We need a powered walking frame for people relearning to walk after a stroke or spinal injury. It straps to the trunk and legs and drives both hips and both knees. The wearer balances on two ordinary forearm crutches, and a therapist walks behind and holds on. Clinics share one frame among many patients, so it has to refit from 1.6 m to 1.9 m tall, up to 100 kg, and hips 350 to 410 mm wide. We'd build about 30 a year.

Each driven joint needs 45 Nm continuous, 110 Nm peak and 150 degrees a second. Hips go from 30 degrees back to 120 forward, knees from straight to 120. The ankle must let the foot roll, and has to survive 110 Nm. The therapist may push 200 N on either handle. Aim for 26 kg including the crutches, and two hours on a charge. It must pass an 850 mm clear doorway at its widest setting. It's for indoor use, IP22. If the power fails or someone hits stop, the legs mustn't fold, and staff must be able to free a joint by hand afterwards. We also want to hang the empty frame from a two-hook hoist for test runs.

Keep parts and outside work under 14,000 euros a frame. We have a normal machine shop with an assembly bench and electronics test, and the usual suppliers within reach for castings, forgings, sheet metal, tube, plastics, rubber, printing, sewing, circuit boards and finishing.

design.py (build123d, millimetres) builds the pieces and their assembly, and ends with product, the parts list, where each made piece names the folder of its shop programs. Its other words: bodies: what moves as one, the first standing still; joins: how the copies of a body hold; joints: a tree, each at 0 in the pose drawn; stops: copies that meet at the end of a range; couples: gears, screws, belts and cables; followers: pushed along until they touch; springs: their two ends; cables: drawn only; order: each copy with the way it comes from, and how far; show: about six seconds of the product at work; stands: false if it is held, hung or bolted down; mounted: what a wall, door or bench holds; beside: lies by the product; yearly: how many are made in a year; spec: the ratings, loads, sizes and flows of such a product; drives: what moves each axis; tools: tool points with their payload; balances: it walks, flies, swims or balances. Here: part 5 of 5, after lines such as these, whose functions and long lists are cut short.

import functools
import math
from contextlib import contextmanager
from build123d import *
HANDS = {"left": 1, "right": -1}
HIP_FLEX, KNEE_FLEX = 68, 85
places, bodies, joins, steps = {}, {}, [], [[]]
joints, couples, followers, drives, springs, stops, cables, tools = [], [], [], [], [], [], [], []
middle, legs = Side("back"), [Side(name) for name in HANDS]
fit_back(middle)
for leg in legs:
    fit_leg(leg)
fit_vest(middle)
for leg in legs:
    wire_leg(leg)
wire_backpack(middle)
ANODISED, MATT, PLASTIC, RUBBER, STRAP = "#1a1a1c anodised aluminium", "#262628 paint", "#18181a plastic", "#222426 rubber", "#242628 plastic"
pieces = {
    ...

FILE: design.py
    "Button screw M5x10": {"bought": "ISO7380 M5x10"},
    "Button screw M6x35": {"bought": "ISO7380 M6x35"},
    "Grip button": {"bought": "SWITCH push", "finish": PLASTIC},
    "Button screw M4x8": {"bought": "ISO7380 M4x8", "finish": "zinc steel"},
    "Button screw M3x10": {"bought": "ISO7380 M3x10"},
    "Cap screw M2.5x10": {"bought": "ISO4762 M2.5x10"},
    "Button screw M3x6": {"bought": "ISO7380 M3x6", "finish": "zinc steel"},
    "Bearing outer ring": {"bought": "BEARING 6901"},
    "Bearing inner ring": {"bought": "BEARING 6901"},
    "Cap screw M3x6": {"bought": "ISO4762 M3x6"},
    "O-ring": {"bought": "ORING 62x1.5", "material": "rubber NBR"},
    "Cap screw M4x12": {"bought": "ISO4762 M4x12"},
    "Button screw M4x10": {"bought": "ISO7380 M4x10"},
    "Set screw M3x4": {"bought": "ISO4026 M3x4"},
    "Dowel 6x12": {"bought": "ISO2338 6x12"},
    "Button screw M4x12": {"bought": "ISO7380 M4x12"},
    "Cap screw M3x12": {"bought": "ISO4762 M3x12"},
    "Button screw M3x8": {"bought": "ISO7380 M3x8", "finish": "zinc steel"},
    "Cap screw M6x16": {"bought": "ISO4762 M6x16", "finish": "zinc steel"},
    "Button screw M6x30": {"bought": "ISO7380 M6x30"},
    "Dowel 6x20": {"bought": "ISO2338 6x20"},
    "Dowel 4x16": {"bought": "ISO2338 4x16"},
    "Short insert M3": {"bought": "INSERT M3x3"},
    "Insert M3": {"bought": "INSERT M3x4"},
    "Button screw M4x16": {"bought": "ISO7380 M4x16"},
    "Washer M5": {"bought": "ISO7089 M5"},
    "Hex screw M5x20": {"bought": "ISO4017 M5x20"},
    "Rivet 4x7.5": {"bought": "RIVET 4x7.5"},
    "Button screw M5x12": {"bought": "ISO7380 M5x12"},
    "Rivet 4x6": {"bought": "RIVET 4x6"},
    "Cap screw M8x25": {"bought": "ISO4762 M8x25"},
    "Cap screw M6x12": {"bought": "ISO4762 M6x12", "finish": "zinc steel"},
    "Countersunk screw M6x16": {"bought": "ISO10642 M6x16"},
    "Countersunk screw M6x20": {"bought": "ISO10642 M6x20"},
    "Button screw M8x30": {"bought": "ISO7380 M8x30"},
    "Cap screw M8x30": {"bought": "ISO4762 M8x30", "finish": "zinc steel"},
    "Washer M3": {"bought": "ISO7089 M3"},
    "Washer M6": {"bought": "ISO7089 M6"},
    "Insert M4": {"bought": "INSERT M4x6"},
    "Charge socket": {"bought": "JACK 5.5x2.1"},
}


def pose(hips, knees, ankles=(0, 0)):
    """Joint values for flexion angles of the left and the right leg."""
    move = {}
    for name, hip_angle, knee_angle, ankle_angle in zip(HANDS, hips, knees, ankles):
        move.update({f"{name} hip flexion": hip_angle - HIP_FLEX, f"{name} knee flexion": knee_angle - KNEE_FLEX, f"{name} ankle": ankle_angle})
    return move


STEP = (((18, -12), (62, 6), (-4, -4)), ((16, -28), (6, 14), (10, -12)))  # hips, knees and ankles in mid swing and at heel strike

product = {
    "name": "Lower-limb rehabilitation exoskeleton",
    "yearly": 30,
    "pieces": pieces,
    "bodies": bodies,
    "joins": joins,
    "joints": joints,
    "stops": stops,
    "couples": couples,
    "followers": followers,
    "springs": springs,
    # A hip takes 30 to 50 Nm in the step. A limp leg held straight out asks 100 Nm, which is within the peak but not for long.
    # A wearer rises and sits leaning forward, with the arms on the crutches: they take what a heavy one asks over the knees' 110 Nm.
    "drives": drives,
    "tools": tools,  # cuffs and foot plates carry the wearer's legs
    # Battery rail, 25.2 V, fused at 30 A: battery > power board J1 > main switch (J2). It is charged from the socket (J11) through a diode, 29.4 V 2 A.
    # Motor rail, 25.2 V, 12 A peak to one joint and 30 A to all four: battery rail > contactor (J3) > a 15 A fuse for each of the outlets J4 to J7 > one harness
    #   (motor rail, brake rail, CAN) to each driver's J1. The resistor (J12, fused at 7 A) takes what the motors feed back over 33 V.
    # Control supply, fused at 3 A: battery rail > step-down converter, 5 V 2 A > computer (J10, with CAN, watchdog, stop and rail state, and the grip buttons J13, J14).
    # Brake rail, 1.7 A: control supply > stop button (J9) > relay K1 > harnesses, the contactor's coil (J8), and a diode and resistor that precharge the motor rail.
    #   The relay's coil runs through the button's other contact and a transistor that the computer's watchdog holds on.
    # Each driver makes its 12 V (gates) and 3.3 V from the brake rail. Motor, 25 A peak: three wires to J3. Hall sensors and motor encoder: J4. Brake, 0.33 A, fused: J5.
    #   Joint encoder: J6. Keys, at the knees: J7. A grey or black lead holds all the cores of its socket.
    # Stop: button or watchdog breaks the brake rail. The contactor drops and the brakes close in 15 ms, whatever the motors feed back. Until then each driver,
    #   on its own capacitors, shorts its motor; after that the gates go dead. The computer stays on.
    #   Each joint can then be freed by its brake's hand release, under the plug in its cover.
    "cables": cables,
    "order": steps[0],
    "show": [
        {"move": pose((-6, -6), (4, 4)), "seconds": 1.6},
        *[{"move": pose(*[pair[::way] for pair in phase]), "seconds": 0.75} for way in (1, -1) for phase in STEP],
        {"move": pose((HIP_FLEX, HIP_FLEX), (KNEE_FLEX, KNEE_FLEX)), "seconds": 1.4},
    ],
    "balances": True,  # it walks, but its wearer keeps the balance on crutches
    "stands": False,
    "mounted": ["Left hip cover-1", "Right hip cover-1"],
    "beside": [f"Crutch {part}-{k}" for k in (1, 2) for part in ("tip", "tube", "head")],
    "spec": {"grams": 26000,
             "volts": 25.2, "run_hours": 2,
             "ip": 22,
             "loads": [{"joint": f"left {name}", "newton_metres": 110} for name in ("hip flexion", "knee flexion", "ankle")] + [{"on": "Grip-1", "newtons": 200, "way": [0, -1, 0]}]},
}
